**Talking, driving toy robot: product brief**

**Who and why**
- Children from three years up, playing on the floor or a table. Parents want a talking robot they can give as a small present.
- It answers spoken commands and touches on the head, records and repeats short messages, lights its eyes, and drives, turns and dances on wheels.
- It has two movable arms. One button on the chest stops everything.
- It should look like a friendly, old-fashioned space robot.

**Targets**
- Size: at most 110 wide, 110 deep and 145 mm high
- Mass: at most 350 g with cells
- Speed: at least 0.15 m/s on a hard, level floor with fresh cells
- Stands on an 8 degree slope facing any way, with or without cells
- Supply: three AAA cells (IEC LR03, up to 10.5 x 44.5 mm), 4.5 V

**Abuse and safety**
- EN 71-1: 90 N pull on wheels, arms and anything else a child can grip
- EN 71-1: 110 N pressed down on the head
- 30 N by hand on an arm at the end of its swing; 50 N on the chest button
- A wheel held or turned by hand must not break the drive.
- Cells come out only with a tool, and whatever fastens their cover stays with it. A reversed cell must do no harm.
- Dry rooms, household dust

**Volume and price**
- 200,000 a year
- Shelf price USD 25; factory cost at most USD 8

**Maker**
- A toy factory that moulds plastics and assembles by hand
- At most one side core in any mould

The designer's answer:

**What the brief asks of the structure**

The press on the head goes down through body and axles: 110 / 2 = 55 N on each wheel. The 90 N pulls act on wheels, arms and whatever else sticks out. Driving is light work by comparison. At 296 g, holding the 8 degree slope takes 0.296 x 9.81 x sin 8° x 27.5 / 2 = 5.6 mN m per wheel, and a start at 1 m/s² takes 0.296 x 27.5 / 2 = 4.1 mN m. Hands therefore size this toy more than motion does.

**1. Two wheels and a trailing roller**

Each wheel gets its own motor, so the robot can spin on the spot and dance. One motor with a reversing trick would be cheaper, but it turns only while backing.

The wheels are 55 mm across, and a 10 mm roller follows 37 mm behind their axle. A second skid ahead would stop forward tipping, but it would catch on rug edges and crowd the sound slots. I leave it out and put the weight behind the axle instead: cells low and to the rear, main board at the back of the head. The centre of mass is estimated 10 mm behind the axle and 52 mm up. It tips forward at atan(10/52) = 10.9 degrees.

**2. Motors side by side**

Size 130 motors are 25 mm long, and each gear train takes about 20 mm beside its motor. End to end that is 2 x (25 + 20) = 90 mm between the wheels. The 110 mm limit leaves about 80 mm once both wheels are on. So the motors overlap, with their shafts 16.4 mm apart. Their 15.1 mm flats clear each other by 1.3 mm, and the body between the wheels is only 69 mm wide.

**3. Four spur stages and a clutch**

At an assumed 8,000 rpm under load, 117:1 gives just under 0.2 m/s, well over the target. Three stages would need nearly 4.9:1 each, which is 39-tooth wheels on 8-tooth pinions. Four stages at module 0.5 keep the compound wheels to 16 mm pitch diameter or less.

- **Torque:** 0.52 mN m at the motor x 117 x 2/3 efficiency = 41 mN m at the wheel, against about 10 needed.
- **Clutch:** a spring presses eight ribs of the last gear into grooves. It should slip near 60 mN m. A tyre carrying about 1.1 N, with a friction of 0.8, skids at 1.1 x 0.8 x 27.5 = 24 mN m, so in normal driving the wheel skids before the clutch slips.
- **Gears:** acetal, greased, the compound ones on 2 mm steel pins. The same gears serve left and right.
- **Bearings:** the axles turn at 68 rpm, so they run directly in the ABS case. Ball bearings would spend money for nothing.

**4. Wheels that stay on**

The half axle is 3.5 mm steel with a collar, and 3 mm where the hub sits. Under the head press, 55 N acts 3.65 mm outside the start of the 3 mm end: 201 N mm / 2.65 mm³ = 76 MPa, low for steel.

A knurl carries the torque. A push-on nut rated at 200 N, shut in between hub and cap, carries the pull. From there the pull runs through collar and clutch to a shoulder on the gear lid, which bears on the body wall.

**5. Cells in a cartridge**

A door in the belly would compete with the roller and the sound slots. Loading three loose cells endways into a deep bay is awkward for a parent. So the cells drop into a cartridge from above, and it slides in from the back.

- An off-centre rib in the bay lets it in one way only.
- Each plus contact lies 0.55 mm behind shoulders 5 mm apart. A cell's pip reaches it; the flat end of a reversed cell doesn't.
- The cover's necked M2.5 screw runs in a brass insert and stays in the cover's tapped ear.
- A resettable fuse that holds 0.9 A sits on the plus contact.

**6. Head fixed, arms posed by hand**

The price decides both. A moving head or driven arms would add motors, gears and leads.

The head shells close round a flanged neck, and two screws draw the rear one tight against it. The head rests on two flats of about 90 mm² together: 110 / 90 = 1.2 MPa. The body's roof is 2.6 mm thick beside the neck, where the head's leverage bears.

Each arm turns on a 7.2 mm peg trapped in the body's seam. A silicone pad rubs on a tail behind it and gives about 15 mN m. An arm of some 2 g needs only 0.2. The swing is 25 degrees, from the chin down to a stop above the tread.

**7. Face, touch, sound and button**

- The face is smoked polycarbonate, so the eyes vanish when they are off. A black mask keeps each eye's light to a 4.5 mm spot.
- Copper plates 0.3 mm thick behind crown and ears sense touch through the shell, with no holes.
- A 28 mm speaker sounds through the belly. A duct parts its front from its back, and the microphone has a closed cell of its own.
- The chest button moves 0.4 mm, and the switch is its stop. With 50 N at mid-span, the 1.2 mm board would bend about 2 mm between its screws (39 mm apart). A web on the gear case therefore backs it, 0.05 mm behind.
- A ribbed hose down the back gives the old robot look. It is soft TPE and carries nothing.

**8. Making it at 200,000 a year**

- **Shells, wheels, cases, button, cartridge:** moulded ABS, 1.8 to 2 mm walls in the main shells, with draft on the long drawn faces. The seams run through neck, arm pegs and ears, so none of these needs a side core in the shells.
- **Side cores:** one each for the rear body, the belly panel and the arms.
- **Arms:** moulded nylon 66 with 30% glass, for the pull on their pegs.
- **Gears, clutch and roller:** moulded acetal. Gates on running faces lie in 0.5 mm wells, so no stub rubs.
- **Face:** moulded polycarbonate, its studs heat-staked behind the head's front wall. **Treads and hose:** moulded TPE. **Friction pads:** moulded silicone.
- **Half axles and roller pin:** cold headed and knurled, which suits the volume better than turning.
- **Battery strap and touch plates:** stamped. **Microphone lid:** die-cut sheet. **Clutch springs:** coiled steel wire. **Three circuit boards:** FR4, etched and soldered.
- **Bought:** motors, speaker, microphone, switches, battery contacts, fuse, plugs and sockets, LEDs, gear pins, push-on nuts, cable tie, the cover's screw and insert, and 34 thread-forming screws of one diameter in three lengths.

**9. Leads**

Twelve leads pass up the neck to plugs on the main board. A cable tie holds them to the neck's rear wall, clear of the seam. The eye leads have a loop, so the face can lie beside the head while it is plugged in.

**10. Order of assembly**

1. Fit the insert, power switch, bay contacts and fuse to the rear body.
2. Stick the touch plates into the rear head and screw it to the neck. Fit the hose and main board.
3. Build and close the gearbox, then lay it, the friction pads and the arms in the rear body.
4. Fill the front body with button, board, microphone, belly panel and speaker. Close the body.
5. Plug in and tie the leads, then close the head with the face.
6. Press on the finished wheels.
7. Load the cartridge and screw on the cover.

For service, the cells need one screw. The wheels are not meant to come off.

**11. Check against the brief**

- **Size:** met, 98.8 x 95.2 x 129.6 mm over wheel caps, hose and crown, against 110 x 110 x 145.
- **Mass:** estimated 296 g with cells. To be weighed.
- **Speed:** 8,000 / 117 rpm on 55 mm wheels gives 0.196 m/s. To be tested, since the motor's loaded speed is assumed.
- **Slope:** facing downhill, its worst way, estimated 10.9 degrees with cells and 9.1 without. To be tested.
- **Wheel pull, 90 N:** the nut is rated at 200 N. The whole path is to be tested.
- **Head press, 110 N:** 76 MPa in the axles and 1.2 MPa on the flats, far below the 200 MPa and 40 MPa at which steel and ABS yield. The shells are to be tested.
- **Arm pull, 90 N:** pulled forward, the peg sees 13 MPa. Pulled sideways at the ball on its end, it sees 90 x 17.6 / 36.4 = 44 MPa of bending and 2 MPa of tension, near the yield of ABS. The arms are therefore nylon 66 with 30% glass, which bears about 100 MPa even when moist; it costs a little more, and the friction pad's hold on it has to be measured. The 0.3 mm fillet at the peg's root about doubles the stress, to some 90 MPa, so it must be larger. To be tested first.
- **Hose pull:** 90 N on one 6 mm neck is 3.2 MPa. The TPE grade must be chosen for it. To be tested, as is the same pull on the head, treads and roller.
- **30 N on an arm, 50 N on the button:** to be tested.
- **Held wheel:** the clutch protects the teeth. Its slip torque is to be tested.
- **Cells:** met for tool, captive screw and reversed cell, whose flat end stops 0.55 mm short of the contact. Cells of the full 10.5 mm fit on their 11.2 mm pitch, but clear the bay's rib by less than 0.1 mm a side. The cartridge has 0.5 mm of side play, so the rib must reach less far down between the cells. To be tested with the largest cells.
- **Side cores:** met, one at most in any mould.
- **Dust:** to be tested.
- **Speech, touch, eyes and stop button:** not shown. The chips, LEDs and software aren't in the model yet. The button only signals the controller, which must then stop everything.
- **Cost:** not costed, and to be worked out against USD 8 before release. Shared gears, plain bearings, hand-posed arms, a fixed head and timed moves without encoders serve it.

The known weak spot is forward tipping. The controller therefore takes 0.2 s over every start and stop, backs at half speed, and releases the motors when something holds the toy. Braking while it runs down an 8 degree slope would still tip it: there it bears only 9.81 x (cos 8° x 10 / 52 - sin 8°) = 0.5 m/s². This stays open. Stops must take well over 0.4 s, and the buyer must say whether it has to drive on slopes.

design.py (build123d, millimetres) builds the pieces and their assembly, and ends with product, the parts list, where each made piece names the folder of its shop programs. Its other words: bodies: what moves as one, the first standing still; joins: how the copies of a body hold; joints: a tree, each at 0 in the pose drawn; holds_by: the pair that keeps a setting, or hand, or load; flexible: thin and springy; stops: copies that meet at the end of a range; couples: gears, screws, belts and cables; followers: pushed along until they touch; rolls: how it runs on the floor; cables: drawn only; order: each copy with the way it comes from, and how far; show: about six seconds of the product at work; along: threaded on before the wire is fixed; yearly: how many are made in a year; spec: the ratings, loads, sizes and flows of such a product; drives: what moves each axis. Part 1 of 4:

FILE: design.py
"""Interactive voice toy robot: two driven wheels and a follower, two arms posed by hand, three AAA cells.

The wheel axle lies along x, the face looks to -y, and the robot's own left is +x.
"""
import math
from functools import cache

from build123d import *


# ---------------------------------------------------------------- Common sizes
DRAFT = 0.7  # bosses, ribs and bores
LEAST_DRAFT = 0.55  # long cores
SIDE_DRAFT = 1  # faces that show
LEAD_IN = 0.3  # chamfer at the mouth of a bore
SCREW_D, PILOT_D, CLEAR_D, WELL_D = 2.2, 1.75, 2.5, 4.8  # ST2.2 thread-forming screws
SCREW_SHORT, SCREW_MID, SCREW_LONG = 5, 6.5, 9.5
TIP_ROOM = 0.8  # under a screw's tip
BOSS_D, SLIM_BOSS_D, TUBE_D, TUBE_FLOOR, RIB = 4.6, 4.4, 7.4, 2, 1.1
GATE_D, GATE_RING, GATE_SUNK, GATE_STUB = 1.1, 0.5, 0.5, 0.35  # a gate on a running face lies in a well, so that its stub stays under the face
SIDES = (1, -1)
UP, DOWN = (Align.CENTER, Align.CENTER, Align.MIN), (Align.CENTER, Align.CENTER, Align.MAX)

# ---------------------------------------------------------------- Head
HEAD_WALL, HEAD_Z = 2, 97
HEAD_SEAM, CROWN_SEAM, SEAM_GAP = -0.5, -15, 0.25  # y of the seam at the ears and over the crown
STEP_LOW, STEP_HIGH, STEP_R = 113.5, 115.5, 2.5  # z of the seam's step, at its rear and front corner
LIP_H, LIP_INSET, REBATE_INSET = 1.4, 1, 0.9
# Sections across y: y, half width, underside, top, fullness above and below (2 is an ellipse)
HEAD_BROW = (-20.5, 45.1, 65.1, 129.2, 4.7, 4.8)
HEAD_CROWN = (CROWN_SEAM, 46, 64.8, 129.6, 4.7, 4.6)
HEAD_WAIST = (-8, 46.5, 64.65, 129.45, 4.5, 4.4)
HEAD_EARS = (HEAD_SEAM, 46.7, 64.5, 129.2, 4.2, 4.3)
HEAD_BACK = [(10, 46.4, 64.7, 128.3, 4.1, 4.2), (20, 45.9, 65, 126.7, 4.1, 4.1), (30, 44.8, 65.6, 124.2, 4, 4),
             (39, 42.2, 66.8, 120.5, 3.9, 3.9), (46, 37.2, 69.2, 115.6, 3.8, 3.8), (50.5, 30.5, 72.6, 110, 3.6, 3.6),
             (53, 22.5, 77, 104, 3.3, 3.3), (54, 14, 82, 98, 3, 3)]
FACE_Y, FACE_R_ACROSS, FACE_R_UP, FACE_T = -29.2, 250, 130, 1.6  # the face is crowned both ways
FACE_W, FACE_H, FACE_FULL, FACE_GAP = 77, 54.4, 5.2, 0.6
RIM_PROUD, RIM_LAND, BEVEL_W, BEVEL_DEPTH, BEVEL_FULL = 0.9, 1.4, 2.8, 1.8, 4.7
BULKHEAD = 1.2  # the wall behind the face
FACE_STUDS, STUD_D = [(x, HEAD_Z + z) for x in (-21, 21) for z in (-22.5, 22.5)], 2.4
STAKE_D, STAKE_H = 4, 1.1
EAR_D, EAR_Z, EAR_RIM, EAR_TOP = 27, 92.5, 46.8, 47.5
PRY_Z, PRY_W, PRY_L = 70, 1.8, 2.5  # a notch in the seam under each ear
VENT_Z, VENT_W, VENT_H = 99, 18, 2.4  # slot in the back of the head
HEAD_SCREWS, HEAD_JOINT, HEAD_BOSS_D = [(x, z) for x in (-32, 32) for z in (78, 113)], 7, 5.2
FLAT_SIDE, FLAT_TOP, FLAT_SIDE_LEAN, FLAT_TOP_LEAN = 44.2, 126.6, 1.7, 4  # lands for the touch plates
TOUCH_L, TOUCH_W, TOUCH_CORNER, TOUCH_Y, CROWN_TOUCH_Y = 14, 16, 1.5, 8, 0  # the ears' plates begin right behind the seam's lip
TOUCH_T = 0.3  # copper foil
TOUCH_TAG, TAG_HOLE = 2, 1.2  # solder holes
EYE_X, EYE_Z, EYE_D = 22.5, 98, 4.5
EYE_TUBE_D, EYE_BORE, EYE_SCREW_X, MASK_T, MASK_H = 8.6, 6, 12, 1.3, 12
EYE_BOARD_Y, EYE_BOARD = -17, (56, 11, 0.8)
MAIN_Y, MAIN_Z, MAIN_BOARD = 41, 94, (54, 38, 1.2)  # far back, so that with its cells the robot stands on 10 degrees
MAIN_HOLES, BOARD_HOLE, BOARD_CORNER = [(x, y) for x in (-23.5, 23.5) for y in (-15.5, 15.5)], 2.4, 2
# JST PH sockets on the main board: ways, x and y on the board, turn
PH_PITCH, PH_HEIGHT, PH_OFFSET, PLUG_TOP = 2, 6, 0.55, 8
SOCKETS = {"Power": (2, 15.5, -14.5, 0), "Motor": (4, 5.5, -14.5, 0), "Chest": (6, -9, -14.5, 0),
           "Eye": (3, 10, 14.5, 180), "Touch": (5, -8, 14.5, 180)}

# ---------------------------------------------------------------- Body
BODY_WALL, BODY_SEAM, BODY_TOP, FOOT_Z = 1.8, -2.5, 64.3, 3.6
AXLE_Z, DRUM_X, DRUM_R, DRUM_END_R = 27.5, 34.6, 27.5, 24.6  # the barrel between the wheels
DRUM_LEVELS, DRUM_EDGE = (5.2, 7.8, 11, 14.7, 18.8, 23.1, AXLE_Z), 1.2
# Chest sections: z, half width at the seam and at the corner, y of the corner and of the middle, corner radius
CHEST = [(32, 34.6, 34.2, -24.3, -27.4, 1.5), (36.5, 34.6, 34, -23.1, -26.8, 2), (41, 34.6, 33.3, -21.2, -25.4, 2.8),
         (45, 34.6, 32, -19.5, -23.8, 3.6), (49, 34.2, 30.2, -18, -22.1, 4.4), (53, 32.4, 28.3, -16.6, -20.4, 5),
         (57, 29.9, 26.6, -15.2, -18.7, 5.5), (61, 28.7, 25.3, -13.8, -16.9, 6), (65, 28.3, 24.5, -12.4, -15.1, 6)]
BACK_X, BACK_Y, BACK_CROWN, BACK_R, BACK_LEAN, SHOULDER_R = 30, 42.5, 2.5, 11.5, 1.6, 1.5  # the back's crown
FLARE = [(DRUM_X + 0.4, 23.5), (32.4, 25.6), (29.9, 29.5), (27.5, 37)]  # x and radius of the blend behind each wheel
NECK_X, NECK_Y, NECK_FLANGE_X, NECK_GROOVE, NECK_TOP, NECK_PLAY = 13, 9, 15.2, 66.65, 69, 0.15
NECK_SCREW_X, NECK_SCREW_Z, NECK_LUG_H, NECK_SPIGOT, WELL_MOUTH_Y = 11.5, 70.8, 5.4, 1, 39  # two screws draw the back of the head against the neck
LAND_X, LAND_Y, LAND_Z = (16, 18.5), (-10, 8), 64.5  # flats beside the neck, on which the head sits
ROOF_PAD_X, ROOF_PAD_T = 8, 0.8  # the roof is thicker from the neck to the shoulder screws, where the head's leverage bears
TIE_X, TIE_Z, TIE_SLOT = 3.2, 70, (1.6, 3.5)  # slots in the neck's rear wall for the cable tie
BELLY_X, BELLY_TOP, BELLY_CORNER, BELLY_T, BELLY_PLAY = 27.5, 17.3, 7, 1.6, 0.15
FLOOR_Y, FLOOR_Z, FLOOR_RISE = -19, 7.5, 1.2  # the underside: where it starts, and its slope to the rear
ARCH_X, ARCH_R = 18.5, 13
SLOTS, SLOT_PITCH, SLOT_W, SLOT_LOW, SLOT_HIGH = 13, 3.3, 1.5, 8.2, 11.8
BROW_W, BROW_TOP, BROW_Y = 29, 20.2, -22.4  # the arched slot over the belly panel
NICK_X, NICK_Z, NICK_L = 29.5, 19.5, 7
BUTTON_W, BUTTON_H, BUTTON_Z, BUTTON_FULL, BUTTON_PLAY = 29, 19.2, 49.4, 3.8, 0.25
BUTTON_Y, BUTTON_TILT, BUTTON_CROWN_R, BUTTON_WALL, BUTTON_DEPTH = -23.2, 23, 110, 1.8, 5
DIMPLE_PITCH, DIMPLE_Z, DIMPLE_D = 4.6, 43.5, 1.5
TRIM_X, TRIM_H, TRIM_PROUD = 16.7, 11.5, 0.6
BAR_Z, BAR_W, BAR_H, BAR_PROUD = 36.9, 9.2, 2.6, 0.45
MIC_Z, MIC_SLOT_W, MIC_SLOT_H = 26.5, 5, 1.9
MIC_Y, MIC_POCKET_D, MIC_BOOT_D, MIC_BOOT_L = -25.8, 7.4, 7.7, 3.5
MIC_RIM_Y, MIC_WAY, MIC_LID_T = -21.2, 2.4, 0.8  # a lid shuts the microphone and the way of its leads off from the speaker
BUTTON_TAB_X, BUTTON_TAB_OUT, BUTTON_TAB_T, STEM_PLAY = (8, 11), 1, 1.1, 0.15  # the button rocks on a tab at each corner
BUTTON_BOARD_Y, BUTTON_BOARD, BUTTON_SCREW_X, BACKING_PLAY = -12.6, (45, 11, 1.2), 19.5, 0.05
SPEAKER_Y, SPEAKER_Z, SPEAKER_PLAY, DUCT_X = -19, 25.5, 0.15, 21.4  # a duct leads from the speaker to the sound slots
TOP_SCREW_X, TOP_SCREW_Z, BODY_JOINT, TONGUE_Z = 19.8, 59.2, 0, (41, 44)
BAY_SCREW_X, BAY_SCREW_Z = 16.05, 22
FLOOR_SCREW_X, FLOOR_SCREW_Y, FLOOR_PAD_D = 23.7, 34, 5
SWITCH_X, SWITCH_Y, SWITCH_Z = -14.2, 33.5, 32.5
FOLLOWER_Y, FOLLOWER_D, FOLLOWER_W, FOLLOWER_PIN_L, CHEEK_T = 37, 10, 7.6, 14, 2.8
FOLLOWER_BORE, FOLLOWER_GATE_R, FOLLOWER_GATE_D = 2.2, 2.65, 1.5
FOLLOWER_KNURL, FOLLOWER_HEAD = (11.7, 13.5), (3.4, 0.8)

# ---------------------------------------------------------------- Arms and hose
ARM_X, ARM_Z, ARM_L, ARM_D, ARM_SHAFT_D, ARM_RING_D, ARM_RINGS = 35.4, 60.3, 17.6, 8.4, 7.9, 9.1, (1, 3.6)
ARM_HUB_D, ARM_DISC_D, ARM_DISC_T, ARM_PAD_X, ARM_PAD_D = 8.2, 9.8, 1.3, 30.2, (12.5, 9.4)
ARM_PAD_IN, ARM_PAD_TOP, ARM_PLAY = 26.7, 64.8, 0.1
PEG_D, PEG_CORE_D, PEG_FILLET, PEG_FLANGE_D, PEG_FLANGE_T, ARM_CORE_W = 7.2, 2, 0.3, 9.4, 2.6, 2.4
TAIL_L, TAIL_T, TAIL_LOW = 7, 2, 5
# A silicone pad of 60 Shore A straddles a rib; closing the body squeezes it 15% against the tail's arc, which gives about 15 mN m
PAD_R, PAD_W, PAD_L, PAD_NOSE, PAD_ANGLE, PAD_SQUEEZE, PAD_RIB, PAD_GRIP = 2, 2.4, 7, 2.6, -18, 0.4, 1.2, 0.2
ARM_RANGE = (-9, 16)  # up to the chin, and down until the tail meets the shoulder's roof
HOSE_D, HOSE_CORE_D, HOSE_PITCH = 9, 7.4, 1.7
HOSE_LOW, HOSE_HIGH, HOSE_Y, HOSE_R_LOW, HOSE_R_HIGH = (43.3, 41.5), (54, 82), 61.5, 17, 7  # y and z of its ends
# Each end passes through its shell; inside, a forked keeper slides in behind its flange and is screwed down
HOSE_CUFF_D, HOSE_CUFF_L, HOSE_NECK_D, HOSE_FLANGE_T, HOSE_SEAT_D = 9.6, 4.3, 6, 2.8, 12.4
KEEPER_T, KEEPER_R, KEEPER_SCREW, KEEPER_STEP, KEEPER_EAR_W = 1.6, 6.4, (10.8, -2.8), 4.5, 5.2

# ---------------------------------------------------------------- Wheels (z runs outward from the hub's back)
WHEEL_X, WHEEL_R, TREAD_FROM, TREAD_TO = 35.2, AXLE_Z, 0.3, 7
TREAD_RIBS, RIB_DEPTH, RIB_SHARE = 72, 0.6, 0.62
CAP_R, CAP_EDGE, CAP_TOP, CAP_WALL = 27, 1.1, 14.2, 1.7
CRESCENT_CHORD, CRESCENT_TOP, CRESCENT_W, CRESCENT_DEPTH = 17.6, 21.6, 28.5, 0.6
CAP_NICK, CAP_TURN = (19, 24.4), {1: -3, -1: -63}
HUB_DISC, HUB_FLANGE_R, HUB_RIM_R, HUB_WALL, HUB_BOSS_D, HUB_BOSS_H = 1.4, 25.2, 24, 1.5, 6.4, 7.6
NUT_D, NUT_RIM_D, NUT_T, NUT_H, NUT_TEETH = 9.7, 7.4, 0.2, 1.3, 6  # push-on nut for a 3 mm shaft, shut in between hub and cap
SPOKE_T, SPOKE_H, SPOKE_FALL = 1.3, 9, 16  # the spokes fall from the boss to pass under the cap's spigot
TREAD_KEYS, KEY_W, CAP_SCREW_R, CAP_SEAT, CUP_DEPTH = 6, 3, 13, 3.4, 2.1

# ---------------------------------------------------------------- Gearbox
MODULE, PRESSURE, SHIFT, BACKLASH = 0.5, 20, 0.35, 0.1
TIP_SHIFT = 0.1  # wheels' teeth are so much longer and pinions' shorter, to keep the mesh through the bearings' play
MOTOR_TEETH, OUTPUT_TEETH = 8, 36
# Compound gears: teeth of wheel and pinion, x of the wheel's two faces and of the pinion's end
GEARS = {"First": (28, 10, 16.2, 17.8, 20.1), "Second": (32, 10, 18.25, 19.85, 22.2), "Third": (32, 11, 20.3, 21.9, 25.7)}
TRAIN_ANGLES, MOTOR_SPREAD = (90, -10, 51), 66  # from the axle to each gear in turn; the motors lie either side of the last
PIN_D, PIN_L, PIN_SEAT, PIN_BORE, END_PLAY = 2, 10, 2.04, 2.12, 0.15  # ISO 2338 pins, shut in between case and lid
PRESS = 0.03  # every pressed shaft is knurled; its ridges stand 0.12 proud and cut into the bore, but are drawn plain
PIN_BOSS_D, PIN_CHAMFER = 4.2, 0.2
PIN_X = {"First": 14.8, "Second": 14.8, "Third": 17.7}
PINION_X, PINION_L = 16.1, 2.9
GEAR_GATE_R, GATE_RELIEF, CLUTCH_GATE = 3.5, 0.2, (3.9, 22.5)  # the clutch's gate lies between two grooves: radius and angle
# Overload clutch: a spring of 8 N presses the output gear's ribs into the clutch's grooves; greased, they ride out at 60 mN m either way
OUTPUT_X, OUTPUT_W, OUTPUT_WEB, DRUM_PLAY = 23, 2.5, 1.1, 0.15
CLUTCH_D, CLUTCH_T, CLUTCH_HUB_D, CLUTCH_GAP = 10.8, 1.35, 5.3, 0.1
CLUTCH_RIBS, CLUTCH_RIB_W, CLUTCH_RIB_H = 8, 1.7, 0.6  # flanks at 45 degrees
CLUTCH_SPRING_D, CLUTCH_WIRE, CLUTCH_COILS, CLUTCH_FREE, CLUTCH_FITTED = 6.8, 0.6, 2.5, 7.9, 4.2
# The axles run straight in the case at 0.1 MPa and 13 mm/s, greased
AXLE_D, AXLE_X, AXLE_L, AXLE_BORE, AXLE_CHAMFER = 3.5, 20.5, 25.5, 3.65, 0.3
COLLAR_X, COLLAR_D, COLLAR_T, AXLE_STEP, AXLE_END_D = 22.65, 6.9, 1.1, (34.9, 35.2), 3  # the thinner end passes through clutch and lid; the hub stops on the step
KNURLS = ((4, 9.5), (15.5, 22))
CASE_X, CASE_FLOOR, CASE_WALL, CASE_TOP, CASE_SOLE, GEAR_ROOM = 14.2, 1.4, 1.3, 23.6, (-7.4, 12.3), 0.55
SHELF_X, CUP_X, BUSH_D, BUSH_END, BUSH_SHOULDER_D, BUSH_SHOULDER_X = 20.4, 27.6, 7, 34.5, 9.4, 32.5
AXLE_BOSS_D, THRUST_PAD, BOSS_ROOM = 5.8, (6, 3, 0.5), 0.35
CASE_SCREWS, LID_SCREWS = [(-5.4, 42.1), (15, 33.7)], [(-5.1, 49.8), (20.4, 31.5)]
CRADLE_H, CASE_JOINT = 13, 1

# ---------------------------------------------------------------- Battery bay and cartridge
CELL_D, CELL_L, CELL_PITCH = 10.3, 44.3, 11.2  # IEC LR03 (AAA)
BAY_X, BAY_LOW, BAY_HIGH, BAY_FRONT, BAY_MOUTH, BAY_WALL, BAY_DRAFT = 18.3, 12.7, 25.1, -12.4, 42.6, 1.3, 0.5
KEY_RIB_W, KEY_RIB_H, KEY_END, KEY_PLAY = 1.2, 3.2, 39.8, 0.7  # a rib off the middle of the bay's roof passes a notch in the cartridge's front wall only
# Stock contacts for AAA cells: plated strip with a conical spring crimped on. Springs: foot, tip, wire, free length
STRIP_T, PLATE_W, PLATE_H, PLATE_CORNER, DIMPLE = 0.3, 8, 9, 0.5, (4, 1.2)
CELL_SPRING, BAY_SPRING, SPRING_FITTED = (7, 3.5, 0.5, 6.5), (5, 2.8, 0.45, 5.5), 3
CONTACT_W, CONTACT_H, CONTACT_SPRING_AT, CONTACT_TAG_W, CONTACT_SHOULDER, CONTACT_HOLE_AT, CONTACT_HOLE = 5.4, 16.4, 5.85, 3.4, (8.6, 10.6), 1.6, 0.7
EDGE_PLAY, BARB, BARB_L, BARB_AT = 0.1, 0.3, 1.2, 2  # a barb on each edge of a contact bites into its slot
POCKET, LIP, LIP_RISE = 1, 0.8, 2.6  # the plates stand in pockets, with their feet behind lips
# Each plus contact lies between two shoulders: a cell's pip (0.8 or more) reaches it, the flat end of a reversed cell doesn't
POLE_W, PLUS_SUNK, SHOULDER_W, SHOULDER_OVER = 5, 0.55, 3.7, 1.5
POLE_SUNK = 1  # the cartridge's two poles lie so deep that no coin or key joins them
STRAP_LEG, STRAP_HOLE, STRAP_BARB_AT, STRIP_R = 10, 2, 2, 0.3
TRAY_X, TRAY_WALL, TRAY_END, TRAY_FLOOR, TRAY_Z, TRAY_TOP = 17.8, 1.2, 1.1, 1, 13.3, 24.7
COVER_X, COVER_TOP, COVER_T, COVER_SCREW_Z, COVER_EAR_D, COVER_EAR_H = 20, 27.6, 1.6, 30.6, 7, 5.5
# The cover's M2.5 screw runs in a brass insert; undone, its short thread draws back into the cover's ear and stays there
COVER_SCREW_D, COVER_SCREW_L, COVER_THREAD_L, COVER_NECK_D, COVER_RECESS, INSERT_D, INSERT_L = 2.5, 10, 3.8, 1.9, (3.2, 4), 3.5, 4
COVER_TAB_X, COVER_TAB_W, COVER_TAB_H, COVER_TAB_T = 12, 6, 1.5, 1.1

# ---------------------------------------------------------------- Bought units
MOTOR_D, MOTOR_FLATS, MOTOR_L, MOTOR_CAP, MOTOR_TABS, MOTOR_TAB_R = 20.1, 15.1, 25, 5, 3, 6.6  # size 130 can
MOTOR_SHAFT_D, MOTOR_SHAFT_L, MOTOR_BOSS_D, MOTOR_BOSS_H = 2, 9, 6.1, 1.6
SPEAKER_D, SPEAKER_H, SPEAKER_RIM, SPEAKER_GASKET, SPEAKER_TRAY, SPEAKER_FLOOR, SPEAKER_CUP = 28, 5, 2, 0.6, 2.6, 22, 13.5
SPEAKER_TAB_R, SPEAKER_PAD_X = 8.9, 1.35
MIC_D, MIC_H, MIC_PITCH, MIC_SUNK = 6, 2.7, 2.2, 0.6
TACT_W, TACT_H, TACT_BODY, TACT_BUTTON_D, TACT_PINS, TACT_TRAVEL = 6, 5, 3.5, 3.5, (6.5, 4.5), 0.25
SLIDE_BODY, SLIDE_EARS, SLIDE_FLANGE, SLIDE_LEVER, SLIDE_TRAVEL, SLIDE_PITCH, SLIDE_TAGS = (10.6, 5.6, 5), 15, 0.4, (3, 3, 9), 3, 3, 2.6
FUSE_D, FUSE_T, FUSE_PITCH, FUSE_LEAD_D, FUSE_LEADS, FUSE_Y = 7.4, 3, 5.1, 0.6, (12.5, 8), -0.5  # radial resettable fuse, over the bay's roof
TIE_W, TIE_T, TIE_HEAD = 2.5, 1, (5, 3.6, 4.7)

# ---------------------------------------------------------------- Wiring
WIRE_D, WIRE_BEND, LEAD_HOLE, PH_HOLE, TACT_HOLE = 0.9, 3, 0.9, 0.75, 1
EYE_PADS, BUTTON_PADS = [(-2.5, 0), (0, 0), (2.5, 0)], [(-9.5, -1.5), (-12, -1.5)]
FRONT_LANE, ROOF_LANE, PLUG_LANE, ARCH_LANE = -10.2, 60.4, 26, 90  # y behind the chest, z over the motors, y before the plugs, z of the slack in the head
BUNDLE_Y, BUNDLE_PITCH = 4.1, 1  # twelve leads in three rows, tied to the rear wall of the neck, clear of its seam
EYE_LOOP_X, EYE_LOOP_Z = 24, (82, 120)  # the loop of the eye leads lets the face lie beside the head while they are plugged in

# ---------------------------------------------------------------- Worked-out places
CELL_Z = TRAY_Z + TRAY_FLOOR + CELL_D / 2
TRAY_Y = BAY_FRONT + 2 * STRIP_T + SPRING_FITTED  # the cartridge's front face
PLUS_AT = STRIP_T + DIMPLE[1]  # from an end wall to the face that a cell's pip meets
TRAY_L = 2 * TRAY_END + STRIP_T + SPRING_FITTED + CELL_L + PLUS_AT
STRAP_W, STRAP_GAP = POLE_W - 2 * EDGE_PLAY, TRAY_L - TRAY_END - PLUS_AT
CONTACT_LOW = CELL_Z - CONTACT_SPRING_AT
CONTACT_Y = {1: BAY_FRONT + TRAY_END + STRIP_T, -1: BAY_FRONT}  # the minus spring reaches through the cartridge's wall
TAG_Z = CONTACT_LOW + CONTACT_H - CONTACT_HOLE_AT
NECK_BACK = BODY_SEAM + NECK_Y
KEEPER_RISER = KEEPER_SCREW[0] - SLIM_BOSS_D / 2 - 0.3
BUTTON_TRAVEL = STEM_PLAY + TACT_TRAVEL
CLUTCH_X = COLLAR_X + COLLAR_T
CLUTCH_FACE = CLUTCH_X + CLUTCH_FITTED + OUTPUT_WEB + CLUTCH_GAP
BUSH_X = CLUTCH_FACE + CLUTCH_T + END_PLAY
RATIO = OUTPUT_TEETH / MOTOR_TEETH * math.prod(g[0] / g[1] for g in GEARS.values())


def slope(degrees):
    return math.tan(math.radians(degrees))


def polar(radius, degrees, about=(0, 0)):
    return about[0] + radius * math.cos(math.radians(degrees)), about[1] + radius * math.sin(math.radians(degrees))


def floor_z(y):
    """Height of the belly panel's underside."""
    return FLOOR_Z + (y - FLOOR_Y) * slope(FLOOR_RISE)


def bay_roof(y):
    return BAY_HIGH + BAY_WALL + (y - BAY_FRONT) * slope(BAY_DRAFT)


PAD_X, PAD_AT = ARM_PAD_IN - ARM_PLAY - PEG_FLANGE_T + TAIL_T / 2, polar(TAIL_L + PAD_R - PAD_SQUEEZE, PAD_ANGLE, (BODY_SEAM, ARM_Z))
# The seats of the hose's keepers, with z inward: the lower keeper slides down, the upper one to the left
HOSE_SEATS = [Plane((0, y - HOSE_CUFF_L, z), x_dir=along, z_dir=(0, -1, 0)) for (y, z), along in ((HOSE_LOW, (1, 0, 0)), (HOSE_HIGH, (0, 0, 1)))]
FLOOR_SEAT = floor_z(FLOOR_SCREW_Y - FLOOR_PAD_D / 2) - 0.15
AXLE_AT = (0, AXLE_Z)
GEAR_AT = {"Third": polar(MODULE * (OUTPUT_TEETH + GEARS["Third"][1]) / 2, TRAIN_ANGLES[0], AXLE_AT)}
GEAR_AT["Second"] = polar(MODULE * (GEARS["Third"][0] + GEARS["Second"][1]) / 2, TRAIN_ANGLES[1], GEAR_AT["Third"])
GEAR_AT["First"] = polar(MODULE * (GEARS["Second"][0] + GEARS["First"][1]) / 2, TRAIN_ANGLES[2], GEAR_AT["Second"])
MOTOR_AT = {s: polar(MODULE * (GEARS["First"][0] + MOTOR_TEETH) / 2, 90 - s * MOTOR_SPREAD, GEAR_AT["First"]) for s in SIDES}


# ================================================================ Shapes that many pieces use
def across_x(x):
    """Sketch plane with (y, z) as its coordinates; it extrudes toward +x."""
    return Plane.YZ.offset(x)


def across_y(y):
    """Sketch plane with (x, z) as its coordinates; it extrudes toward -y."""
    return Plane.XZ.offset(-y)


def pin(tip, root, d, draft=DRAFT):
    """A round boss or core pin, d across at its tip and wider toward its root."""
    way = Vector(root) - Vector(tip)
    plane = Plane(tip, z_dir=way)
    if not draft:
        return Solid.make_cylinder(d / 2, way.length, plane)
    return Solid.make_cone(d / 2, d / 2 + way.length * slope(draft), way.length, plane)


def rod(start, end, d):
    return pin(start, end, d, 0)


def lead_in(mouth, bottom, d):
    """The chamfer at the mouth of a hole."""
    return Solid.make_cone(d / 2 + LEAD_IN, d / 2 - LEAD_IN, 2 * LEAD_IN, Plane(mouth, z_dir=Vector(bottom) - Vector(mouth)))


def bore(mouth, bottom, d):
    return rod(mouth, bottom, d).fuse(lead_in(mouth, bottom, d))


def pilot(mouth, bottom):
    """The cored hole for a thread-forming screw."""
    hole = pin(bottom, mouth, PILOT_D - 2 * math.dist(mouth, bottom) * slope(LEAST_DRAFT), LEAST_DRAFT)
    return hole.fuse(lead_in(mouth, bottom, PILOT_D))


def gate_well(x, y, face, inward, d=GATE_D):
    """The well round a gate's stub, in a face across z."""
    floor = (x, y, face + inward * GATE_SUNK)
    return pin(floor, (x, y, face), d + 2 * GATE_RING, 3) - rod(floor, (x, y, floor[2] - inward * GATE_STUB), d)


def round_pin(d, length, edge):
    with BuildPart() as steel:
        Cylinder(d / 2, length, align=UP)
        chamfer(steel.edges().filter_by(GeomType.CIRCLE), edge)
    return steel.part


def coil(d, wire_d, length):
    with BuildPart() as spring:
        with BuildSketch():
            Circle(d / 2)
            Circle(d / 2 - wire_d, mode=Mode.SUBTRACT)
        extrude(amount=length)
    return spring.part


def block(xs, ys, zs):
    return Solid.make_box(*(abs(b - a) for a, b in (xs, ys, zs)), Plane((min(xs), min(ys), min(zs))))


def wedge(xs, ys, zs, way, draft=DRAFT):
    """A block that has its sizes at the first end of one axis (way: 0, 1 or 2) and narrows toward the second."""
    spans, ends = [xs, ys, zs], []
    for at in spans[way]:
        less = abs(at - spans[way][0]) * slope(draft)
        (u0, u1), (v0, v1) = [(min(s) + less, max(s) - less) for k, s in enumerate(spans) if k != way]
        ends.append(Wire.make_polygon([(*p[:way], at, *p[way:]) for p in ((u0, v0), (u1, v0), (u1, v1), (u0, v1))]))
    return Solid.make_loft(ends, ruled=True)


def prism_x(corners, half=100):
    """An outline in (y, z), run right across."""
    return Solid.extrude(Face(Wire.make_polygon([(-half, y, z) for y, z in corners])), (2 * half, 0, 0))


def both_sides(shape):
    return [shape, shape.mirror(Plane.YZ)]


def cushion(half, low, high, above, below=None, count=48):
    """Points (x, z) round a rounded rectangle with bowed sides."""
    points = []
    for k in range(count):
        u, v = polar(1, 360 * k / count - 90)
        full = above if v > 0 or below is None else below
        reach = (abs(u) ** full + abs(v) ** full) ** (-1 / full)
        points.append((half * reach * u, (low + high + (high - low) * reach * v) / 2))
    return points


def ring(points, y):
    """A smooth closed wire through points (x, z); y is a number, or one for each point."""
    ys = y if isinstance(y, list) else [y] * len(points)
    spots = [Vector(x, depth, z) for (x, z), depth in zip(points, ys)]
    return Wire([Edge.make_spline(spots, periodic=True, parameters=list(range(len(spots) + 1)))])


def cushion_prism(width, height, z, full, y_from, y_to, draft):
    """A cushion outline run along y; it has its sizes at y_from and narrows by the draft."""
    ends = [(y, abs(y - y_from) * slope(draft)) for y in (y_from, y_to)]
    return Solid.make_loft([ring(cushion(width / 2 - less, z - height / 2 + less, z + height / 2 - less, full), y) for y, less in ends], ruled=True)


# ================================================================ Head
def head_points(row, inset=0):
    _, half, low, high, above, below = row
    return cushion(half - inset, low + inset, high - inset, above, below)


def round_both(points, others, lead):
    """The first outline, pushed out wherever the second, with a lead for draft, is larger."""
    reach = lambda p: math.hypot(p[0], p[1] - HEAD_Z)
    grown = [(q[0] * (f := 1 + lead / reach(q)), HEAD_Z + (q[1] - HEAD_Z) * f) for q in others]
    return [max(p, q, key=reach) for p, q in zip(points, grown)]


def face_depth(x, z):
    return FACE_Y + x * x / (2 * FACE_R_ACROSS) + (z - HEAD_Z) ** 2 / (2 * FACE_R_UP)


@cache
def behind_face(depth):
    """All that lies deeper than this behind the crowned face."""
    with BuildPart() as room:
        with BuildSketch(Plane.YZ):
            with Locations((FACE_Y + FACE_R_UP, HEAD_Z)):
                Circle(FACE_R_UP - depth)
            with Locations((0, HEAD_Z)):
                Rectangle(120, 90, mode=Mode.INTERSECT)
        revolve(axis=Axis((0, FACE_Y + FACE_R_ACROSS, 0), (0, 0, 1)), revolution_arc=40)
    return room.part.solid().rotate(Axis((0, FACE_Y + FACE_R_ACROSS, 0), (0, 0, 1)), -20)


def rim_points(out, full=FACE_FULL):
    return cushion(FACE_W / 2 + out, HEAD_Z - FACE_H / 2 - out, HEAD_Z + FACE_H / 2 + out, full)


def front_rings(inset):
    """Sections of the front shell behind its bevel: each is larger than the one before, so that it draws."""
    crown = head_points(HEAD_CROWN, inset)
    rows = [(HEAD_WAIST, 0.2), (HEAD_EARS, 0.36), ((HEAD_SEAM + 6, *HEAD_EARS[1:]), 0.46)]
    later = [round_both(head_points(row, inset - 0.1 * (row[0] > HEAD_SEAM)), crown, lead) for row, lead in rows]
    return [ring(head_points(HEAD_BROW, inset), HEAD_BROW[0]), ring(crown, CROWN_SEAM), *(ring(p, r[0][0]) for p, r in zip(later, rows))]


@cache
def head_front_skin():
    """The front of the head as one solid: recess, rim, bevel and sides."""
    land = rim_points(FACE_GAP + RIM_LAND)
    rim_y = [face_depth(x, z) - RIM_PROUD for x, z in land]
    rim = [ring(rim_points(FACE_GAP - 0.15), HEAD_BROW[0] + 1), ring(rim_points(FACE_GAP), [y + 0.1 for y in rim_y]),
           ring(rim_points(FACE_GAP + 0.35), [y - 0.25 for y in rim_y]), ring(land, rim_y),
           ring(rim_points(FACE_GAP + RIM_LAND + BEVEL_W, BEVEL_FULL), [y + BEVEL_DEPTH for y in rim_y])]
    sides = [rim[-1], *front_rings(0)]
    faces = [Face(rim[0]), *Shell.make_loft(rim, ruled=True).faces(), *Shell.make_loft(sides).faces(), Face(sides[-1])]
    return Solid(Shell(faces)).fix()


@cache
def head_front_core(inset):
    """The front of the head, this far under its skin."""
    first = ring(rim_points(FACE_GAP + RIM_LAND + BEVEL_W - 1.2 - inset, BEVEL_FULL), FACE_Y + 1)
    return Solid.make_loft([first, *front_rings(inset)])


@cache
def head_rear_skin(inset=0):
    """The back of the head, from the crown seam on, this far under its skin."""
    ears, rows = head_points(HEAD_EARS, inset), [HEAD_EARS, *HEAD_BACK]
    lead_in = [((CROWN_SEAM - 7, *HEAD_CROWN[1:]), 0.4), (HEAD_CROWN, 0.26), (HEAD_WAIST, 0.14)]
    rings = [ring(round_both(head_points(row, inset - 0.13 * (row[0] < CROWN_SEAM)), ears, lead), row[0]) for row, lead in lead_in]
    for k, row in enumerate(rows):
        before, after = rows[max(k - 1, 0)], rows[min(k + 1, len(rows) - 1)]
        tilt = math.atan2(before[1] - after[1], after[0] - before[0]) if k else 0
        rings.append(ring(head_points(row, inset * math.cos(tilt)), row[0] - inset * math.sin(tilt)))
    return Solid.make_loft(rings)


@cache
def before_seam(gap=0):
    """All that lies in front of the head's stepped seam."""
    with BuildPart() as zone:
        with BuildSketch(Plane.YZ) as side:
            Polygon((-60, 40), (HEAD_SEAM - gap, 40), (HEAD_SEAM - gap, STEP_LOW - gap), (CROWN_SEAM - gap, STEP_HIGH - gap),
                    (CROWN_SEAM - gap, 160), (-60, 160), align=None)
            fillet(side.vertices().filter_by_position(Axis.Y, 100, 130), STEP_R)
        extrude(amount=80, both=True)
    return zone.part.solid()


def lip_zones(extra=0):
    """Where the front shell's lip runs: round the chin and cheeks, and over the crown."""
    return [block((-60, 60), (HEAD_SEAM - 1, HEAD_SEAM + LIP_H), (50, STEP_LOW - 4 + extra)),
            block((-60, 60), (CROWN_SEAM - 1, CROWN_SEAM + LIP_H), (STEP_HIGH + 4 - extra, 140))]


@cache
def ear():
    with BuildPart() as dome:
        with BuildSketch(Plane.XY.offset(EAR_Z)):
            with BuildLine():
                Polyline((EAR_RIM, HEAD_SEAM + EAR_D / 2), (EAR_RIM - 1.6, HEAD_SEAM + EAR_D / 2 + 0.6), (EAR_RIM - 1.6, HEAD_SEAM), (EAR_TOP, HEAD_SEAM))
                TangentArc((EAR_TOP, HEAD_SEAM), (EAR_RIM, HEAD_SEAM + EAR_D / 2), tangent=(0, 1))
            make_face()
        revolve(axis=Axis((0, HEAD_SEAM, EAR_Z), (1, 0, 0)))
    return dome.part.solid()


def neck_hole(way):
    """The notch in a head shell (way -1 front, 1 rear) that closes round the neck; the rear one bears on it."""
    half = NECK_X + NECK_PLAY + 0.1
    return wedge((-half, half), (HEAD_SEAM - 2 * way, NECK_BACK if way > 0 else BODY_SEAM - NECK_Y - NECK_PLAY), (58, 70), 1)


def neck_lands(start, end, thick):
    """The flats between head and body; they reach this far up into the head, or down into the body."""
    return both_sides(block(LAND_X, (start, end), (LAND_Z, LAND_Z + thick)))


def hose_seat(seat):
    """A collar round the hose's hole and the boss for its keeper's screw, run out to the shell; then what is cored out of them."""
    at, (x, y) = seat.from_local_coords, KEEPER_SCREW
    solid = [pin(at((0, 0, 0)), at((0, 0, -8)), HOSE_SEAT_D), pin(at((x, y, KEEPER_STEP)), at((x, y, -8)), SLIM_BOSS_D)]
    cores = [pin(at((0, 0, 0)), at((0, 0, -8)), HOSE_CUFF_D + 0.2), pilot(at((x, y, KEEPER_STEP)), at((x, y, KEEPER_STEP + KEEPER_T - SCREW_MID - TIP_ROOM)))]
    return solid, cores


def pry_notches():
    return both_sides(wedge((36, 50), (HEAD_SEAM + 2, HEAD_SEAM - PRY_L), (PRY_Z - PRY_W / 2, PRY_Z + PRY_W / 2), 1, 2))


def head_boss_cores():
    """The long bosses are cored from under the face panel."""
    return [pin((x, HEAD_JOINT - SCREW_LONG - 0.5, z), (x, -40, z), 2.6) for x, z in HEAD_SCREWS]


def make_head_front():
    back = FACE_T + BULKHEAD
    with BuildPart() as shell:
        add(head_front_skin())
        add(both_sides(ear()))
        add(before_seam(SEAM_GAP), mode=Mode.INTERSECT)
        add([head_front_core(LIP_INSET) & zone for zone in lip_zones()])
        add(neck_lands(LAND_Y[0], HEAD_SEAM - SEAM_GAP, 1))
        add(cushion_prism(FACE_W + 2.6, FACE_H + 2.6, HEAD_Z, FACE_FULL, -35, HEAD_BROW[0] + 2, 0) & behind_face(FACE_T))
        add(head_front_core(HEAD_WALL) & behind_face(back), mode=Mode.SUBTRACT)
        # Bosses for the rear shell and the eye mask, with their ribs
        posts = [pin((x, HEAD_JOINT, z), (x, -30, z), HEAD_BOSS_D) for x, z in HEAD_SCREWS]
        posts += [pin((s * EYE_SCREW_X, EYE_BOARD_Y - MASK_T, EYE_Z), (s * EYE_SCREW_X, -30, EYE_Z), SLIM_BOSS_D) for s in SIDES]
        ribs = [wedge((-HEAD_SCREWS[-1][0], HEAD_SCREWS[-1][0]), (-30, HEAD_BROW[0] + 1), (z - 0.7, z + 0.7), 1) for z in (EYE_Z - 9, EYE_Z + 9)]
        add([solid & behind_face(back - 0.6) for solid in posts + ribs])
        add([pilot((x, HEAD_JOINT, z), (x, HEAD_JOINT - SCREW_LONG + TUBE_FLOOR - TIP_ROOM, z)) for x, z in HEAD_SCREWS], mode=Mode.SUBTRACT)
        add([pilot((s * EYE_SCREW_X, EYE_BOARD_Y - MASK_T, EYE_Z), (s * EYE_SCREW_X, FACE_Y + back, EYE_Z)) for s in SIDES], mode=Mode.SUBTRACT)
        add(head_boss_cores(), mode=Mode.SUBTRACT)
        with BuildSketch(across_y(HEAD_BROW[0])):  # light tubes and the face panel's studs
            with Locations((EYE_X, EYE_Z), (-EYE_X, EYE_Z)):
                Circle(EYE_TUBE_D / 2 + 0.2)
            with Locations(*FACE_STUDS):
                Circle(STUD_D / 2 + 0.1)
        extrude(amount=12, mode=Mode.SUBTRACT)
        add([neck_hole(-1), *pry_notches()], mode=Mode.SUBTRACT)
    return shell.part


def side_land(y):
    return FLAT_SIDE - (y - HEAD_SEAM) * slope(FLAT_SIDE_LEAN)


def top_land(y):
    return FLAT_TOP - (y - HEAD_SEAM) * slope(FLAT_TOP_LEAN)


def head_wells(d=WELL_D, floor=HEAD_JOINT + TUBE_FLOOR):
    return [pin((x, floor, z), (x, 60, z), d, LEAST_DRAFT) for x, z in HEAD_SCREWS]


def neck_wells(d=WELL_D, floor=NECK_BACK + NECK_SPIGOT + TUBE_FLOOR):
    return both_sides(pin((NECK_SCREW_X, floor, NECK_SCREW_Z), (NECK_SCREW_X, 60, NECK_SCREW_Z), d, LEAST_DRAFT))


def well_mouths(more=0):
    """Where a neck screw's well would run out of the underside in a feather edge, it opens downward."""
    half = WELL_D / 2 + 0.3 + more
    return both_sides(wedge((NECK_SCREW_X - half, NECK_SCREW_X + half), (WELL_MOUTH_Y - more, 60), (60, NECK_SCREW_Z), 1, -LEAST_DRAFT))


def make_head_rear():
    seat, seat_cores = hose_seat(HOSE_SEATS[1])
    lands = Solid.make_loft([Wire.make_polygon([(-side_land(at), at, 50), (side_land(at), at, 50), (side_land(at), at, top_land(at)), (-side_land(at), at, top_land(at))]) for at in (-30, 60)], ruled=True)
    with BuildPart() as shell:
        add(head_rear_skin())
        add(both_sides(ear()))
        add(before_seam(), mode=Mode.SUBTRACT)
        add(head_rear_skin(HEAD_WALL) & lands, mode=Mode.SUBTRACT)
        add([head_rear_skin(REBATE_INSET) & zone for zone in lip_zones(0.3)], mode=Mode.SUBTRACT)
        # Screw wells
        add([tube & head_rear_skin(REBATE_INSET) for tube in head_wells(TUBE_D + 0.4, HEAD_JOINT - 1)])
        add(head_wells(), mode=Mode.SUBTRACT)
        add([bore((x, HEAD_JOINT - 1, at), (x, HEAD_JOINT, at), HEAD_BOSS_D + 0.2) for x, at in HEAD_SCREWS], mode=Mode.SUBTRACT)
        add([rod((x, HEAD_JOINT - 1, at), (x, HEAD_JOINT + 3, at), CLEAR_D) for x, at in HEAD_SCREWS], mode=Mode.SUBTRACT)
        # Posts for the main board
        add([pin((x, MAIN_Y, MAIN_Z + at), (x, 60, MAIN_Z + at), SLIM_BOSS_D) & head_rear_skin(REBATE_INSET) for x, at in MAIN_HOLES])
        add([pilot((x, MAIN_Y, MAIN_Z + at), (x, MAIN_Y + SCREW_MID - MAIN_BOARD[2] + TIP_ROOM, MAIN_Z + at)) for x, at in MAIN_HOLES], mode=Mode.SUBTRACT)
        # Wells for the screws into the neck, each on a web, and the hose's seat with the vent over it
        webs = both_sides(wedge((NECK_SCREW_X - 1.2, NECK_SCREW_X + 1.2), (50, NECK_BACK), (60, NECK_SCREW_Z), 1, LEAST_DRAFT))
        add([solid & head_rear_skin(REBATE_INSET) for solid in [*neck_wells(TUBE_D, NECK_BACK), *webs, *seat]])
        add([*neck_wells(), *well_mouths(), *seat_cores], mode=Mode.SUBTRACT)
        for x in (NECK_SCREW_X, -NECK_SCREW_X):
            add([bore((x, NECK_BACK, NECK_SCREW_Z), (x, NECK_BACK + NECK_SPIGOT, NECK_SCREW_Z), SLIM_BOSS_D + 0.1),
                 rod((x, NECK_BACK, NECK_SCREW_Z), (x, NECK_BACK + 5, NECK_SCREW_Z), CLEAR_D)], mode=Mode.SUBTRACT)
        with BuildSketch(across_y(60)):
            with Locations((0, VENT_Z)):
                SlotOverall(VENT_W, VENT_H)
        extrude(amount=15, mode=Mode.SUBTRACT)
        add(neck_lands(HEAD_SEAM, LAND_Y[1], 1))
        add(neck_hole(1), mode=Mode.SUBTRACT)
    return shell.part


def face_studs(d, proud):
    """The studs behind the face panel, each up to this far past the bulkhead."""
    return [pin((x, face_depth(x, z) + FACE_T + BULKHEAD + proud, z), (x, face_depth(x, z) + FACE_T / 2, z), d - 2 * proud * slope(DRAFT)) for x, z in FACE_STUDS]


def make_face_panel(staked=True):
    with BuildPart() as panel:
        add(cushion_prism(FACE_W, FACE_H, HEAD_Z, FACE_FULL, -21, -31, 2))
        add(behind_face(0), mode=Mode.INTERSECT)
        add(behind_face(FACE_T), mode=Mode.SUBTRACT)
        if staked:  # the studs are melted down behind the bulkhead
            add(face_studs(STUD_D, STAKE_H))
            add([head & behind_face(FACE_T + BULKHEAD) for head in face_studs(STAKE_D, STAKE_H)])
        else:
            add(face_studs(STUD_D, STAKE_H * (STAKE_D / STUD_D) ** 2))
    return panel.part


def make_eye_mask():
    """Its back, which the eye board lies on, is at z = 0; the tubes point to +z."""
    reach = EYE_BOARD_Y - face_depth(EYE_X + EYE_TUBE_D / 2, EYE_Z) - FACE_T - 0.2
    with BuildPart() as mask:
        with BuildSketch():
            RectangleRounded(EYE_BOARD[0] + 1, MASK_H, 3)
            RectangleRounded(12, 7, 1.5, mode=Mode.SUBTRACT)  # room for the solder joints
            with Locations((EYE_SCREW_X, 0), (-EYE_SCREW_X, 0)):
                Circle(CLEAR_D / 2, mode=Mode.SUBTRACT)
        extrude(amount=MASK_T)
        for x in (EYE_X, -EYE_X):
            add(pin((x, 0, reach), (x, 0, MASK_T), EYE_TUBE_D - 0.3, SIDE_DRAFT))
            add(pin((x, 0, reach - 1.1), (x, 0, 0), EYE_BORE - 0.2, SIDE_DRAFT), mode=Mode.SUBTRACT)
            add(rod((x, 0, 0), (x, 0, reach), EYE_D), mode=Mode.SUBTRACT)
    return mask.part


def make_touch_plate():
    with BuildPart() as plate:
        with BuildSketch():
            RectangleRounded(TOUCH_L, TOUCH_W, TOUCH_CORNER)
            with Locations((TOUCH_TAG - TOUCH_L / 2, 0)):
                Circle(TAG_HOLE / 2, mode=Mode.SUBTRACT)  # the lead is soldered here
        extrude(amount=TOUCH_T)
    return plate.part


# ================================================================ Body
def chest_section(z, at_seam, at_corner, edge, middle, radius):
    past = at_seam + (at_seam - at_corner) / (BODY_SEAM - edge) * 2
    with BuildSketch(Plane.XY.offset(z)) as section:
        with BuildLine():
            Polyline((-at_corner, edge), (-past, BODY_SEAM + 2), (past, BODY_SEAM + 2), (at_corner, edge))
            ThreePointArc((at_corner, edge), (0, middle), (-at_corner, edge))
        make_face()
        fillet(section.vertices().sort_by(Axis.Y)[:2], radius)
    return section.sketch.face().outer_wire()


@cache
def chest_skin(inset=0):
    """The front of the body, a barrel that runs up into the chest, this far under its skin."""
    rows, squeeze = [], 1 - inset / DRUM_END_R
    for level in (FOOT_Z - 0.1, *DRUM_LEVELS):
        drop = (AXLE_Z - level) * squeeze
        edge, middle = (-math.sqrt((r - inset) ** 2 - drop ** 2) for r in (DRUM_END_R + 0.15 * (level < FOOT_Z), DRUM_R))
        rows.append((AXLE_Z - drop, DRUM_X - inset, DRUM_X - inset + (edge - BODY_SEAM) * slope(SIDE_DRAFT), edge, middle, max(DRUM_EDGE - inset, 0.6)))
    for k, row in enumerate(CHEST):
        below, above = CHEST[max(k - 1, 0)], CHEST[min(k + 1, len(CHEST) - 1)]
        step = [inset * math.hypot(1, (above[i] - below[i]) / (above[0] - below[0]) * (k > 0)) for i in range(5)]
        rows.append((row[0], row[1] - step[1], row[2] - step[2], row[3] + step[3], row[4] + step[4], max(row[5] - inset, 0.6)))
    return Solid.make_loft([chest_section(*row) for row in rows])


def half_space(way, inset=0, past=0):
    """One side of the body's seam (way -1 front, 1 rear), between the drafted top and the soles of the feet."""
    fall, far = 60 * slope(SIDE_DRAFT), BODY_SEAM + 60 * way
    return prism_x([(BODY_SEAM - way * past, FOOT_Z + inset), (far, FOOT_Z + inset + fall), (far, BODY_TOP - inset - fall), (BODY_SEAM - way * past, BODY_TOP - inset)])


@cache
def neck(way):
    """Half of the neck, with the flanges that the head shells close over; the rear half rises to two screw lugs."""
    with BuildPart() as half:
        with BuildSketch(across_y(BODY_SEAM)):
            with Locations((0, NECK_TOP)):
                Rectangle(2 * NECK_X, NECK_TOP - BODY_TOP + 1.4, align=(Align.CENTER, Align.MAX))
                Rectangle(2 * NECK_FLANGE_X, NECK_TOP - NECK_GROOVE, align=(Align.CENTER, Align.MAX))
            if way > 0:
                with Locations((0, NECK_SCREW_Z)):
                    RectangleRounded(2 * NECK_SCREW_X + NECK_LUG_H, NECK_LUG_H + 1, 1.2)
        extrude(amount=-way * NECK_Y, taper=DRAFT)
        if way > 0:
            add(both_sides(pin((NECK_SCREW_X, NECK_BACK + NECK_SPIGOT, NECK_SCREW_Z), (NECK_SCREW_X, NECK_BACK, NECK_SCREW_Z), SLIM_BOSS_D - 0.05)))
    return half.part.solid()


def neck_passage(way):
    half, ys = NECK_X - BODY_WALL + 0.1, (BODY_SEAM - way, BODY_SEAM + way * (NECK_Y - BODY_WALL))
    if way < 0:
        return wedge((-half, half), ys, (BODY_TOP - 4, NECK_TOP + 3), 1)
    between = NECK_SCREW_X - SLIM_BOSS_D / 2
    return wedge((-half, half), ys, (BODY_TOP - 4, NECK_SCREW_Z - NECK_LUG_H / 2), 1).fuse(wedge((-between, between), ys, (BODY_TOP, NECK_TOP + 8), 1))


def roof_pads(way):
    strip = wedge((ROOF_PAD_X, TOP_SCREW_X), (BODY_SEAM, BODY_SEAM + 50 * way), (BODY_TOP - 8, BODY_TOP - BODY_WALL + 0.3), 1, -DRAFT)
    return both_sides((strip - half_space(way, BODY_WALL + ROOF_PAD_T, 1)).solid())


def seam_notches():
    """Seats for the gearbox bushes, mostly in the rear shell, and for the arm pegs, half in each shell."""
    with BuildPart() as notch:
        with BuildSketch(across_x(BUSH_SHOULDER_X - 2)):
            with Locations(AXLE_AT):
                Circle(BUSH_D / 2 + 0.1)
        extrude(amount=8)
    inner, outer = (ARM_PAD_IN, BODY_SEAM, ARM_Z), (ARM_PAD_X, BODY_SEAM, ARM_Z)
    peg = rod((ARM_PAD_IN - 0.4, BODY_SEAM, ARM_Z), outer, PEG_D + 0.2).fuse(lead_in(outer, inner, PEG_D), rod(outer, (ARM_X, BODY_SEAM, ARM_Z), ARM_DISC_D + 0.6))
    return [*both_sides(notch.part.solid()), *both_sides(peg)]

def bush_ways():
    """The straight way in from the seam to each bush seat in the rear shell."""
    return both_sides(block((BUSH_SHOULDER_X - 2, BUSH_SHOULDER_X + 6), (BODY_SEAM - 1, 0), (AXLE_Z - BUSH_D / 2 - 0.1, AXLE_Z + BUSH_D / 2 + 0.1)))


def arm_pads(way):
    """The cones round the arms' pegs, cut flat under the head."""
    pad = Solid.make_cone(*(d / 2 for d in ARM_PAD_D), ARM_PAD_X - ARM_PAD_IN, across_x(ARM_PAD_IN).shift_origin((ARM_PAD_IN, BODY_SEAM, ARM_Z)))
    return both_sides((pad & half_space(way, BODY_TOP - ARM_PAD_TOP)).solid())


def flange_rooms(way):
    """Flat seats inside the shoulders, on which the arms' flanges turn."""
    room = rod((ARM_PAD_IN - 3, BODY_SEAM, ARM_Z), (ARM_PAD_IN, BODY_SEAM, ARM_Z), PEG_FLANGE_D + 0.6)
    return both_sides((room & half_space(way, BODY_WALL, 1)).solid())


def belly_outline(out, top):
    with BuildSketch() as outline:
        with Locations((0, top)):
            Rectangle(2 * (BELLY_X + out), 30, align=(Align.CENTER, Align.MAX))
        fillet(outline.vertices().group_by(Axis.Y)[-1], BELLY_CORNER + out)
    return outline.sketch


@cache
def belly_notch():
    """The opening that the belly panel fills, with the arched slot over it."""
    with BuildPart() as notch:
        with BuildSketch(across_y(BODY_SEAM + 0.5)):
            add(belly_outline(BELLY_PLAY - 0.1, BELLY_TOP + BELLY_PLAY - 0.1))
        extrude(amount=32, taper=-LEAST_DRAFT)
        with BuildSketch(across_y(BROW_Y)):
            with BuildLine():
                low = BELLY_TOP + 0.3
                Polyline((BROW_W / 2, low), (BROW_W / 2, low - 2), (-BROW_W / 2, low - 2), (-BROW_W / 2, low))
                Spline((-BROW_W / 2, low), (-BROW_W / 3, BROW_TOP - 0.6), (0, BROW_TOP), (BROW_W / 3, BROW_TOP - 0.6), (BROW_W / 2, low))
            make_face()
        extrude(amount=10)
    return notch.part.solid()


def button_plane(depth):
    """Parallel to the sloping chest, this far behind the button's crown."""
    return Plane((0, BUTTON_Y, BUTTON_Z), x_dir=(1, 0, 0), z_dir=(0, -1, slope(BUTTON_TILT))).offset(-depth)


def button_hole():
    return cushion_prism(BUTTON_W + 2 * BUTTON_PLAY, BUTTON_H + 2 * BUTTON_PLAY, BUTTON_Z, BUTTON_FULL, -12, -32, 0)


def button_tabs(more=0):
    """Bars along y through the button's four corners, of which its tabs and their seats are slices."""
    inner, outer = BUTTON_TAB_X
    return [wedge((s * (inner - more), s * (outer + more)), (-30, -8), (BUTTON_Z + t * BUTTON_H / 4, BUTTON_Z + t * (BUTTON_H / 2 + BUTTON_TAB_OUT + more)), 1, DRAFT if more else 0)
            for s in SIDES for t in SIDES]


def before_button(depth):
    return button_plane(depth) * block((-60, 60), (-60, 60), (0, 60))


def mic_cell(out):
    """Outline (x, z) of the microphone's pocket and of the way that takes its leads out under the speaker's rim."""
    with BuildSketch() as cell:
        with Locations((0, MIC_Z)):
            Circle(MIC_POCKET_D / 2 + out)
            Rectangle(SPEAKER_D / 2 + (-SPEAKER_RIM + 0.6 if out else 1), MIC_WAY + 2 * out, align=(Align.MAX, Align.CENTER))
    return cell.sketch


def speaker_seat():
    """The ring that the speaker is glued on, two lugs that centre it, and the shelves that roof its duct."""
    low, bore_d = BELLY_TOP + BELLY_PLAY, SPEAKER_D - 2 * SPEAKER_RIM
    front, rear = (0, -30, SPEAKER_Z), (0, SPEAKER_Y, SPEAKER_Z)
    lug = wedge((bore_d / 2 + 0.5, SPEAKER_D / 2 + 1.5), (-30, SPEAKER_Y + 1.6), (SPEAKER_Z - 0.75, SPEAKER_Z + 0.75), 1)
    with BuildPart() as seat:
        add(pin(rear, front, SPEAKER_D - 1, 2 * DRAFT))
        add(both_sides(lug.rotate(Axis(rear, (0, -1, 0)), 30)))
        add(wedge((-DUCT_X - RIB - 0.2, DUCT_X + RIB + 0.2), (-30, SPEAKER_Y), (low - 1, low + RIB + 0.2), 1))
        with BuildSketch(across_y(BROW_Y + RIB)):  # the ends of the arched slot are blind
            Polygon(*both_edges([(BROW_W / 2 + RIB, low - 1), (BROW_W / 2 + RIB, low + RIB - 0.2), (BROW_W / 3, BROW_TOP + RIB)]), align=None)
        extrude(amount=8, taper=-DRAFT)
        add([pin(front, rear, bore_d - 0.2, 2 * DRAFT), rod(rear, (0, 0, SPEAKER_Z), SPEAKER_D + 2 * SPEAKER_PLAY)], mode=Mode.SUBTRACT)
    return seat.part
